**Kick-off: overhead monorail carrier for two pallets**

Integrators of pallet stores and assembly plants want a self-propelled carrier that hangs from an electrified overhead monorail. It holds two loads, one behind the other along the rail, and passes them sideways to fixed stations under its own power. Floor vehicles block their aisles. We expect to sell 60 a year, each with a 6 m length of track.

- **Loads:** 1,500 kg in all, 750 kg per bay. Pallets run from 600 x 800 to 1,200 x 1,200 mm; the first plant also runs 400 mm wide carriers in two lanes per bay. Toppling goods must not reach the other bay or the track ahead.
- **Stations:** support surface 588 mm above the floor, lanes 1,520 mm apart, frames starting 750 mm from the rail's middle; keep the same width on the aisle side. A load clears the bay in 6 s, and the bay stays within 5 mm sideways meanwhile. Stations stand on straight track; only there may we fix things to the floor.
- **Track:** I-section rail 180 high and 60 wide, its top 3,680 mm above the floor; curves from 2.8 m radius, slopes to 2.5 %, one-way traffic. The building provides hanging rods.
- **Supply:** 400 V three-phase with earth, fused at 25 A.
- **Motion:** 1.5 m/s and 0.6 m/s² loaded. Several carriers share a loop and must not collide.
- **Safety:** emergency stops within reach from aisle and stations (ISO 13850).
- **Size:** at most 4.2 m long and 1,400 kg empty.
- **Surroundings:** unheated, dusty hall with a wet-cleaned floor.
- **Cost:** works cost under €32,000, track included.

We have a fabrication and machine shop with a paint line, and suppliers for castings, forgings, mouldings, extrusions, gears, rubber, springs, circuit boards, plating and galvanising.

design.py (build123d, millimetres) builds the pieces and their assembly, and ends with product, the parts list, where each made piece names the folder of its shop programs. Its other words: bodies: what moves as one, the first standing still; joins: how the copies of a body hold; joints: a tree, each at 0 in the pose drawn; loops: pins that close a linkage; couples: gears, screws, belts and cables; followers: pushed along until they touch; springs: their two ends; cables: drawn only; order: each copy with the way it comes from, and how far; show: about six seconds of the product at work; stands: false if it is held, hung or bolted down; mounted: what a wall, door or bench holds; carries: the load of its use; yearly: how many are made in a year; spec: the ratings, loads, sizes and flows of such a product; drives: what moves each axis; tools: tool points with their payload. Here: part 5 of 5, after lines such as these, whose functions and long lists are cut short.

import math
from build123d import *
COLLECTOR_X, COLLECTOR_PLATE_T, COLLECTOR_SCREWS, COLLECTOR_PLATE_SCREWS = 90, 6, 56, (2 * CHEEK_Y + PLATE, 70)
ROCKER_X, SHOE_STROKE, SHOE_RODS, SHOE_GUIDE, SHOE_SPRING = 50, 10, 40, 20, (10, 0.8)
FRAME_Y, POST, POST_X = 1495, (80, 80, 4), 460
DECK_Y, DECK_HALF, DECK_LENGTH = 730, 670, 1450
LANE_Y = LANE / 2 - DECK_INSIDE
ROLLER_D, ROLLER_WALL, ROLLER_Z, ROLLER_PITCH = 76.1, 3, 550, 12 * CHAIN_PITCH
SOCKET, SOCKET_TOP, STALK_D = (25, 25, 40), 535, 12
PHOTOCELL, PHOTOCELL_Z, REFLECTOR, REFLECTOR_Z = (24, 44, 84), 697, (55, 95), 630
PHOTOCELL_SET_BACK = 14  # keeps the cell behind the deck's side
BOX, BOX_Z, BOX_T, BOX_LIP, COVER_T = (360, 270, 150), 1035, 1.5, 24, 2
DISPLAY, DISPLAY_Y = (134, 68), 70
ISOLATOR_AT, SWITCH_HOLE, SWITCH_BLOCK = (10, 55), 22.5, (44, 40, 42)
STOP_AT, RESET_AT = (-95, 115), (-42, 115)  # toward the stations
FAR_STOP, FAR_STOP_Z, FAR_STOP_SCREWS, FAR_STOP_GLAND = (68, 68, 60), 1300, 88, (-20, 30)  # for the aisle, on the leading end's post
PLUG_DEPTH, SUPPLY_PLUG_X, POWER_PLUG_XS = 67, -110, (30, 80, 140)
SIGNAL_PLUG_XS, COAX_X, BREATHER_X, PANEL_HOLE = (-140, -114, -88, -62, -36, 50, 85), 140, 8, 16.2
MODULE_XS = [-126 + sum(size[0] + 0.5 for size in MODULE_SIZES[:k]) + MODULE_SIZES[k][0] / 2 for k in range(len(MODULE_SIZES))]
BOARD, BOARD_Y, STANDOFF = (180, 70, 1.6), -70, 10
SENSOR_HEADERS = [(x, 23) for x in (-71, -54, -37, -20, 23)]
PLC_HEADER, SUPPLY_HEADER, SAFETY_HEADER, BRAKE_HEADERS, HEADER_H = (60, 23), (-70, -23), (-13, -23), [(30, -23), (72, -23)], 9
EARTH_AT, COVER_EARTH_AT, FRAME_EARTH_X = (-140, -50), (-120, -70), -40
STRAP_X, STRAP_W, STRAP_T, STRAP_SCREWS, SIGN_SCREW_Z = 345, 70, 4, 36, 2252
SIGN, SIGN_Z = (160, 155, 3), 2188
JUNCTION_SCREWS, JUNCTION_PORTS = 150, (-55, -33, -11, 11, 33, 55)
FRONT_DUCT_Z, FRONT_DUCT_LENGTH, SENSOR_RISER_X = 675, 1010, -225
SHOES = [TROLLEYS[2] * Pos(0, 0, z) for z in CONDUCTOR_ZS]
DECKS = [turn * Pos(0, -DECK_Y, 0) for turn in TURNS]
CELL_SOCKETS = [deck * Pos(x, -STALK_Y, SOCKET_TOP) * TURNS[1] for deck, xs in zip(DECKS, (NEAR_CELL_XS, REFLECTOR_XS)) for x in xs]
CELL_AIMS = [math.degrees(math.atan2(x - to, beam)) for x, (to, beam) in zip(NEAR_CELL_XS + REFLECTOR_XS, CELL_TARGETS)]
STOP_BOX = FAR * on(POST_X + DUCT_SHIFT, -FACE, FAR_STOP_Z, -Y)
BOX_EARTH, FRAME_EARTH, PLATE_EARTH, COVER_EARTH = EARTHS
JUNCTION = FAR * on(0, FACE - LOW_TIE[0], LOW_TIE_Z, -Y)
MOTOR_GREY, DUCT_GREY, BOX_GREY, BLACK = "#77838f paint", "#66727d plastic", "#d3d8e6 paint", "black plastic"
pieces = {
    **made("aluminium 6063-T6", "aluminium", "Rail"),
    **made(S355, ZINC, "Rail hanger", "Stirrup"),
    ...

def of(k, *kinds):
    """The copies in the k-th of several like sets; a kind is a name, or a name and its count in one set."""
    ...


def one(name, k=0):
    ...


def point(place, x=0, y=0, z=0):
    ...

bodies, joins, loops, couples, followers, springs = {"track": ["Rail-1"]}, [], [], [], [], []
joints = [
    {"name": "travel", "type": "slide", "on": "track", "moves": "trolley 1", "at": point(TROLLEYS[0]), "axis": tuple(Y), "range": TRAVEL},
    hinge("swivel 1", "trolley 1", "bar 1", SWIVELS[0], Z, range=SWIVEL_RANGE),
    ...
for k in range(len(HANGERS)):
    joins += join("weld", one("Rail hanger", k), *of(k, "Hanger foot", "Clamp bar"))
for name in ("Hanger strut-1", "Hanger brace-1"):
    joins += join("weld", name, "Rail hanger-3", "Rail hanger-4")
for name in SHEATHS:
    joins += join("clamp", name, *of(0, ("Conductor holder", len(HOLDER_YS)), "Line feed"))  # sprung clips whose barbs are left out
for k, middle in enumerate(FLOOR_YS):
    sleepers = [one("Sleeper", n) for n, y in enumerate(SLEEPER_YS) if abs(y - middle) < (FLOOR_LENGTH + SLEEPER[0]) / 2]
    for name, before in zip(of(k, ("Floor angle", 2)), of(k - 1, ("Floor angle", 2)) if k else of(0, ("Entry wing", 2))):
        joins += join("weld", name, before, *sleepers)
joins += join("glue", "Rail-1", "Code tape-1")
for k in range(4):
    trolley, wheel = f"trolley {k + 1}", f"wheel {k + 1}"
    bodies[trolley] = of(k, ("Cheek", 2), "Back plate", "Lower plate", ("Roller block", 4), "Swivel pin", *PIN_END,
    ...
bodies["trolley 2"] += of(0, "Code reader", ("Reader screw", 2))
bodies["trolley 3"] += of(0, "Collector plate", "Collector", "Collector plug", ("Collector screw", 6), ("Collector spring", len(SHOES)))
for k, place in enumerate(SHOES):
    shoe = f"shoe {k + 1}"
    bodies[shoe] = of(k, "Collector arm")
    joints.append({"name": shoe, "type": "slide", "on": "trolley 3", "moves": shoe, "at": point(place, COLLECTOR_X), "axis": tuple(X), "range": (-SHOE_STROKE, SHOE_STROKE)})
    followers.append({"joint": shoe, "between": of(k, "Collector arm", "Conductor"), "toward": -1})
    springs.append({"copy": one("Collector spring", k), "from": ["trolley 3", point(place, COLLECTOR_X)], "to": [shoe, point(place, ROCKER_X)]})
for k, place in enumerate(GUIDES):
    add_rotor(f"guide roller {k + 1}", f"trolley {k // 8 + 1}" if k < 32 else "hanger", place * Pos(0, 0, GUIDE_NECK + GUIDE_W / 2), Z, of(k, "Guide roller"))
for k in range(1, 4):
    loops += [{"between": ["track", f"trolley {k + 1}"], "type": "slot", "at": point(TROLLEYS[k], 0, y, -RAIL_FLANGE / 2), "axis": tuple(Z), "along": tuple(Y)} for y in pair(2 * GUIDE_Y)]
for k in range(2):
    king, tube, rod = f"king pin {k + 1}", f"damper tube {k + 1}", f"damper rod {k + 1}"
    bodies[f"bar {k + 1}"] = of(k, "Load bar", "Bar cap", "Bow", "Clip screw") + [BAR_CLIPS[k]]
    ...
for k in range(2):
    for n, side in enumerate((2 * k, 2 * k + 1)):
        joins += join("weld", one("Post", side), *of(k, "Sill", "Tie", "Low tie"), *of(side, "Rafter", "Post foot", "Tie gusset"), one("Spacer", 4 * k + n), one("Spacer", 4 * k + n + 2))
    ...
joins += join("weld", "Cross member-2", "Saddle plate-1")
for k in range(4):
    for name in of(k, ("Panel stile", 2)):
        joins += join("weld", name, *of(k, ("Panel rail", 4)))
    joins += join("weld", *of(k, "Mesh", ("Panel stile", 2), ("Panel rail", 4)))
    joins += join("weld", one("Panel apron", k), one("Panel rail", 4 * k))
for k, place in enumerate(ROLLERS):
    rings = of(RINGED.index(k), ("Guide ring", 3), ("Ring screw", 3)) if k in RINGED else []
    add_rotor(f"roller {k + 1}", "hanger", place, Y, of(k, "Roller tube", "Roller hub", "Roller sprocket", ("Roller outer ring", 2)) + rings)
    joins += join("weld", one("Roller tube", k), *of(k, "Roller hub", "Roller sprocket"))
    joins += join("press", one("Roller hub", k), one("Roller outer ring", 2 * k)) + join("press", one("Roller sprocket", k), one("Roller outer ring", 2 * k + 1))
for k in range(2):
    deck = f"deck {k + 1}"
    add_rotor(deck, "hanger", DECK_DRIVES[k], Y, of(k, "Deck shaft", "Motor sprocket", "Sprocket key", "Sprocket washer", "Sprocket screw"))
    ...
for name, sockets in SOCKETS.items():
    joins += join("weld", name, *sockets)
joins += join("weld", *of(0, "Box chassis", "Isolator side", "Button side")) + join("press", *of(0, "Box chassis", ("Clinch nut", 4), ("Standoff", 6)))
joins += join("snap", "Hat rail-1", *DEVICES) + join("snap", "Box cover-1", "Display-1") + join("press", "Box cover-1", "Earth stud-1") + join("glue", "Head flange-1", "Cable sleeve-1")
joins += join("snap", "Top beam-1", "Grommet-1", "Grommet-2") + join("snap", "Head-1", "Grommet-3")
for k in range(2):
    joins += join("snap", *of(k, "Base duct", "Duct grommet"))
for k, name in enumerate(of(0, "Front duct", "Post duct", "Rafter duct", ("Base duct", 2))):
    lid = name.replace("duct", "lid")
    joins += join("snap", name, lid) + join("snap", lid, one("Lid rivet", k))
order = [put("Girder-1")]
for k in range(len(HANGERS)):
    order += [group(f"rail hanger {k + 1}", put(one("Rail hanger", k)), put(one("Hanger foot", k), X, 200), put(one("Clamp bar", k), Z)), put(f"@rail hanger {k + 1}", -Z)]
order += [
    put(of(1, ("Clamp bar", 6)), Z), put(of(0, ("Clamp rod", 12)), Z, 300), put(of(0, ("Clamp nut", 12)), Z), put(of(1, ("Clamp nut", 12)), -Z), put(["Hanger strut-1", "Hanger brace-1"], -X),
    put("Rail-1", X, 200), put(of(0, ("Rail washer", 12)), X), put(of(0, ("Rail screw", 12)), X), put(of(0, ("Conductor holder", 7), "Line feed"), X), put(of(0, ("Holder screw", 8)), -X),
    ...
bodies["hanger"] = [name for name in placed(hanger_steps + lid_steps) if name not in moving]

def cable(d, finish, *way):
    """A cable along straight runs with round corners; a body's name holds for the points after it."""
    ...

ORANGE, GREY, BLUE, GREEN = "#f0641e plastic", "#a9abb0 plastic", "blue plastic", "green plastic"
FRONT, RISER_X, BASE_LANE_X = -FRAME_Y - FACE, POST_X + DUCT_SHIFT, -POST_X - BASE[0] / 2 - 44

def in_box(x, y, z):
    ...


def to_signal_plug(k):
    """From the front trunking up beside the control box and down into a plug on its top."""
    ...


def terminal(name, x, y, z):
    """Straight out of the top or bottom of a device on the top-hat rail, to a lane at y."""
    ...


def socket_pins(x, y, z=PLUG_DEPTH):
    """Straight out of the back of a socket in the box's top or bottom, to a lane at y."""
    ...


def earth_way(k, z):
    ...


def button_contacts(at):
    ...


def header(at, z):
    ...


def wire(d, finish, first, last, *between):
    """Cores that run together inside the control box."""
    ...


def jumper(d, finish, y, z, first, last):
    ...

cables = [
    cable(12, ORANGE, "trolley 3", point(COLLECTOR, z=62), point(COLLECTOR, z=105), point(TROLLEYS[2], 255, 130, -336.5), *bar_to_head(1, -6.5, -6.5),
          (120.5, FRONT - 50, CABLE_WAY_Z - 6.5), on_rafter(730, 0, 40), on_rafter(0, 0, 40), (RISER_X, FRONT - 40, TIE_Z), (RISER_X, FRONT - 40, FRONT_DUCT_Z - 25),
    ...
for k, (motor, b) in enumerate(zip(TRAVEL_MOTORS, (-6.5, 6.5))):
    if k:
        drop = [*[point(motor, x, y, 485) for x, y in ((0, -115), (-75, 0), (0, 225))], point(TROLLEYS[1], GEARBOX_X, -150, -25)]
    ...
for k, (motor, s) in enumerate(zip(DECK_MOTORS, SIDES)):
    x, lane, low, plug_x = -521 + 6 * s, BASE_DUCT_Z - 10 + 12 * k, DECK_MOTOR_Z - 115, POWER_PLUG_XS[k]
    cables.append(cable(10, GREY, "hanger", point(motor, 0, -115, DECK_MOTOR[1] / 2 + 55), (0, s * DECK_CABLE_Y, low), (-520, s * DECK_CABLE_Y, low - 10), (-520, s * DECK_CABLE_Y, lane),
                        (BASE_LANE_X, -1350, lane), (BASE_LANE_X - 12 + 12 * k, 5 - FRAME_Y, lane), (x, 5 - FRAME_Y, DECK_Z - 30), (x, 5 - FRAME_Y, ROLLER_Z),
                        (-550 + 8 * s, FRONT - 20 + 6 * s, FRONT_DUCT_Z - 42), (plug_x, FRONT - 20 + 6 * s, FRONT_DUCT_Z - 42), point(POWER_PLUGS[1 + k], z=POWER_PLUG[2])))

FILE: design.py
for k, socket in enumerate(CELL_SOCKETS):
    x, y, z = point(socket * Rot(0, 0, CELL_AIMS[k]), 0, PHOTOCELL_SET_BACK + PHOTOCELL[1] / 2, PHOTOCELL_Z + 12 - SOCKET_TOP)
    side = math.copysign(535 + 6 * (k % 2), x)
    if k < 4:
        _, lane, height = to_signal_plug(k)[0]
        along = [(side, lane, height)] if x < 0 else [(stop, FRONT - 52, height) for stop in (side, SENSOR_RISER_X + 70)]
        way = [(x, y - 30, z), (side, FRONT, height), *along, *to_signal_plug(k)]
    else:
        port, height = (JUNCTION_PORTS[:2] + JUNCTION_PORTS[4:])[k - 4], 800 - 8 * (k in (5, 6))
        way = [(x, 12 - FRONT, z), (x, 12 - FRONT, height), (-port, 12 - FRONT, height), point(JUNCTION, port, -85, 16), point(JUNCTION, port, -50, 16)]
    cables.append(cable(4.5, GREY, "hanger", (x, y, z), *way))
sensor_port, stop_port = JUNCTION_PORTS[3], JUNCTION_PORTS[2]
cables += [
    cable(4.5, GREY, "hanger", (-STRAP_X, 30 - FRONT, SIGN_SCREW_Z - 72), (-STRAP_X, 30 - FRONT, SIGN_Z - 50), (28 - POST_X, 4 - FRONT, SIGN_Z - 150), (28 - POST_X, 4 - FRONT, 780),
          (-sensor_port, 4 - FRONT, 780), point(JUNCTION, sensor_port, -85, 16), point(JUNCTION, sensor_port, -50, 16)),
    cable(5, GREY, "hanger", *[point(STOP_BOX, FAR_STOP_GLAND[0], y, FAR_STOP_GLAND[1]) for y in (-FAR_STOP[1] / 2 - 16, 765 - FAR_STOP_Z)],
          (-stop_port, FAR_STOP_GLAND[1] - FRONT, 765), point(JUNCTION, stop_port, -85, 16), point(JUNCTION, stop_port, -50, 16)),
]
for k, shoe in enumerate(SHOES):  # each pair of shoes has a loop of flex to the collector's base
    cables.append(cable(4, GREEN if k == 3 else BLACK, f"shoe {k + 1}", point(shoe, ROCKER_X, 55), point(shoe, ROCKER_X + 25, 55), "trolley 3",
                        point(shoe, ROCKER_X + 25, 90), point(shoe, COLLECTOR_X + 30, 90), point(shoe, COLLECTOR_X + 30, 40)))

# In and behind the control box; the cover's two leads have loops to lift it off
TOP_LANE, LOOP_Z = 120, BOX[2] - 13
cables += [
    # 400 V
    wire(7.5, BLACK, socket_pins(SUPPLY_PLUG_X, -85), [(-162, y, PLUG_DEPTH) for y in (ISOLATOR_AT[0] - 22, -85)]),
    wire(7.5, BLACK, [(-148, y, 42) for y in (ISOLATOR_AT[0] - 22, -38)], terminal("Breaker-1", 2, -38, 42)),
    jumper(7, BLACK, 115, 38, ("Breaker-1", -6), ("Contactor-1", -6)),
    jumper(6.5, BLACK, 129, 14, ("Breaker-1", 14), ("Power supply-1", -12)),
    wire(7, BLACK, terminal("Contactor-1", 0, -32, PLUG_DEPTH), socket_pins(POWER_PLUG_XS[2] + 6, -32)),
    # Earth
    wire(4, GREEN, socket_pins(SUPPLY_PLUG_X + 8, -50, 50), [(x, EARTH_AT[1], BOX_T + 3.4) for x in (EARTH_AT[0] + 20, SUPPLY_PLUG_X + 8)]),
    cable(3, GREEN, "hanger", point(COVER_EARTH, 20, 0, 3.4), point(COVER_EARTH, 160, 0, 3.4), in_box(40, -95, 130), in_box(-96, -95, 130), in_box(-96, -62, 80),
          point(BOX_EARTH, 44, -12, 3.4), point(BOX_EARTH, 30, 0, 3.4), point(BOX_EARTH, 20, 0, 3.4)),
    cable(4, GREEN, "hanger", *[point(PLATE_EARTH, x, 0, 3.4) for x in (20, 35)], *[point(FRAME_EARTH, x, 0, 3.4) for x in (35, 20)]),
    wire(4, GREEN, socket_pins(SUPPLY_PLUG_X + 8, -108, 82), earth_way(3, 88), (-60, -108, 88), (125, -108, 88)),
    wire(3.5, GREEN, earth_way(0, 54), terminal("Power supply-1", 12, -40, 54)),
    wire(3.5, GREEN, earth_way(4, 52), socket_pins(POWER_PLUG_XS[2] + 6, -95, 52)),
    # 24 V
    jumper(3, BLUE, TOP_LANE, 10, ("Power supply-1", 10), ("Safety relay-1", 0)),
    jumper(3, BLUE, TOP_LANE, 15, ("Power supply-1", 10), ("Controller-1", 0)),
    jumper(3, BLUE, TOP_LANE, 20, ("Power supply-1", 10), ("Radio client-1", 0)),
    wire(3, BLUE, terminal("Power supply-1", 0, -58, 33), header(SUPPLY_HEADER, 33), (SUPPLY_HEADER[0], -58, 33)),
    # Safety circuit
    jumper(4, BLUE, TOP_LANE, 49, ("Safety relay-1", 0), ("Contactor-1", 14)),
    wire(3, BLUE, terminal("Safety relay-1", 0, BOARD_Y, 33), header(SAFETY_HEADER, 33), (SAFETY_HEADER[0], BOARD_Y, 33)),
    wire(4, BLUE, terminal("Safety relay-1", -6, -40, 85), button_contacts(STOP_AT)),
    wire(3, BLUE, terminal("Safety relay-1", -6, 112, 80), socket_pins(SIGNAL_PLUG_XS[4] + 4, 112), (0, 112, 80)),
    wire(3, BLUE, terminal("Safety relay-1", 4, 108, 88), socket_pins(SIGNAL_PLUG_XS[6], 108)),
    wire(3, BLUE, terminal("Safety relay-1", 4, -28, 85), button_contacts(RESET_AT)),
    # Signals
    jumper(3, GREY, -19, 20, ("Controller-1", 15), ("Radio client-1", 0)),
    wire(4, GREY, terminal("Controller-1", -20, -47, 42), header(PLC_HEADER, 42)),
    wire(3, GREY, terminal("Controller-1", 10, 106, 48), [(x, 80, LOOP_Z) for x in (DISPLAY[0] / 2 - 5.3, 85)], (MODULE_XS[6] + 10, 106, LOOP_Z), (MODULE_XS[6] + 10, -40, LOOP_Z), (85, -40, LOOP_Z)),
    wire(3, GREY, terminal("Controller-1", -20, 113, 50), socket_pins(SIGNAL_PLUG_XS[5], 113)),
    wire(3, BLACK, terminal("Radio client-1", 0, 108, 88), socket_pins(COAX_X, 108)),
]
for k, starter in enumerate(of(0, ("Deck starter", 2))):
    plug_x = POWER_PLUG_XS[k]
    cables += [jumper(6.5, BLACK, -27, 12 + 10 * k, ("Contactor-1", -13), (starter, 0)),
               wire(6.5, BLACK, terminal(starter, 4, -74 + 14 * k, 52 - 10 * k), socket_pins(plug_x + 6, -74 + 14 * k, 52)),
               wire(3.5, GREEN, earth_way(1 + k, 80), socket_pins(plug_x, -100, 80)),
               wire(3, BLUE, header(BRAKE_HEADERS[k], PLUG_DEPTH), socket_pins(BRAKE_HEADERS[k][0], -100)[:1]),
               jumper(3, BLUE, TOP_LANE, 38 + 5 * k, ("Safety relay-1", 0), (starter, 0)),
               jumper(4, GREY, TOP_LANE, 26 + 6 * k, ("Controller-1", -10), (starter, 0))]
for k, (x, at) in enumerate(zip(SIGNAL_PLUG_XS, SENSOR_HEADERS)):
    lane = max(x, -128)
    cables.append(wire(3, GREY, socket_pins(x, 100), header(at, 118), (lane, 95, 118), (lane, -35 + 6 * k, 118)))

product = {
    "name": "Overhead electrified monorail carrier",
    "yearly": 60,
    "pieces": pieces,
    "bodies": bodies,
    "joins": joins,
    "joints": joints,
    "loops": loops,
    "couples": couples,
    "followers": followers,
    "springs": springs,
    "drives": [
        *[{"joint": f"wheel {k + 1}", "by": of(k, "Travel stator", "Travel rotor"), "rated": 125, "peak": 200, "speed": 1146, "brake": True} for k in range(2)],
        *[{"joint": f"deck {k + 1}", "by": of(k, "Deck stator", "Deck rotor"), "rated": 69, "peak": 130, "speed": 435, "brake": True} for k in range(2)],
    ],
    "tools": [{"on": one("Deck side", 2 * k), "at": point(deck, y=LANE_Y, z=ROLLER_Z + ROLLER_D / 2), "payload_kg": 750} for k, deck in enumerate(DECKS)],
    "cables": cables,
    "order": order,
    "show": [
        {"move": {"deck 2": 720}, "seconds": 1.7, "steady": True},
        {"move": {"travel": 2 * (DECK_Y - LANE_Y)}, "seconds": 3},
        {"move": {"deck 1": 720}, "seconds": 1.7, "steady": True},
    ],
    "carries": [{"on": of(0, ("Roller tube", 16)), "newtons": 14715}],
    "stands": False,
    "mounted": ["Girder-1", *of(0, ("Sleeper", 7))],  # by the building's drop rods and floor anchors, which are left out
    "spec": {"grams": 1580000, "volts": 400},
}
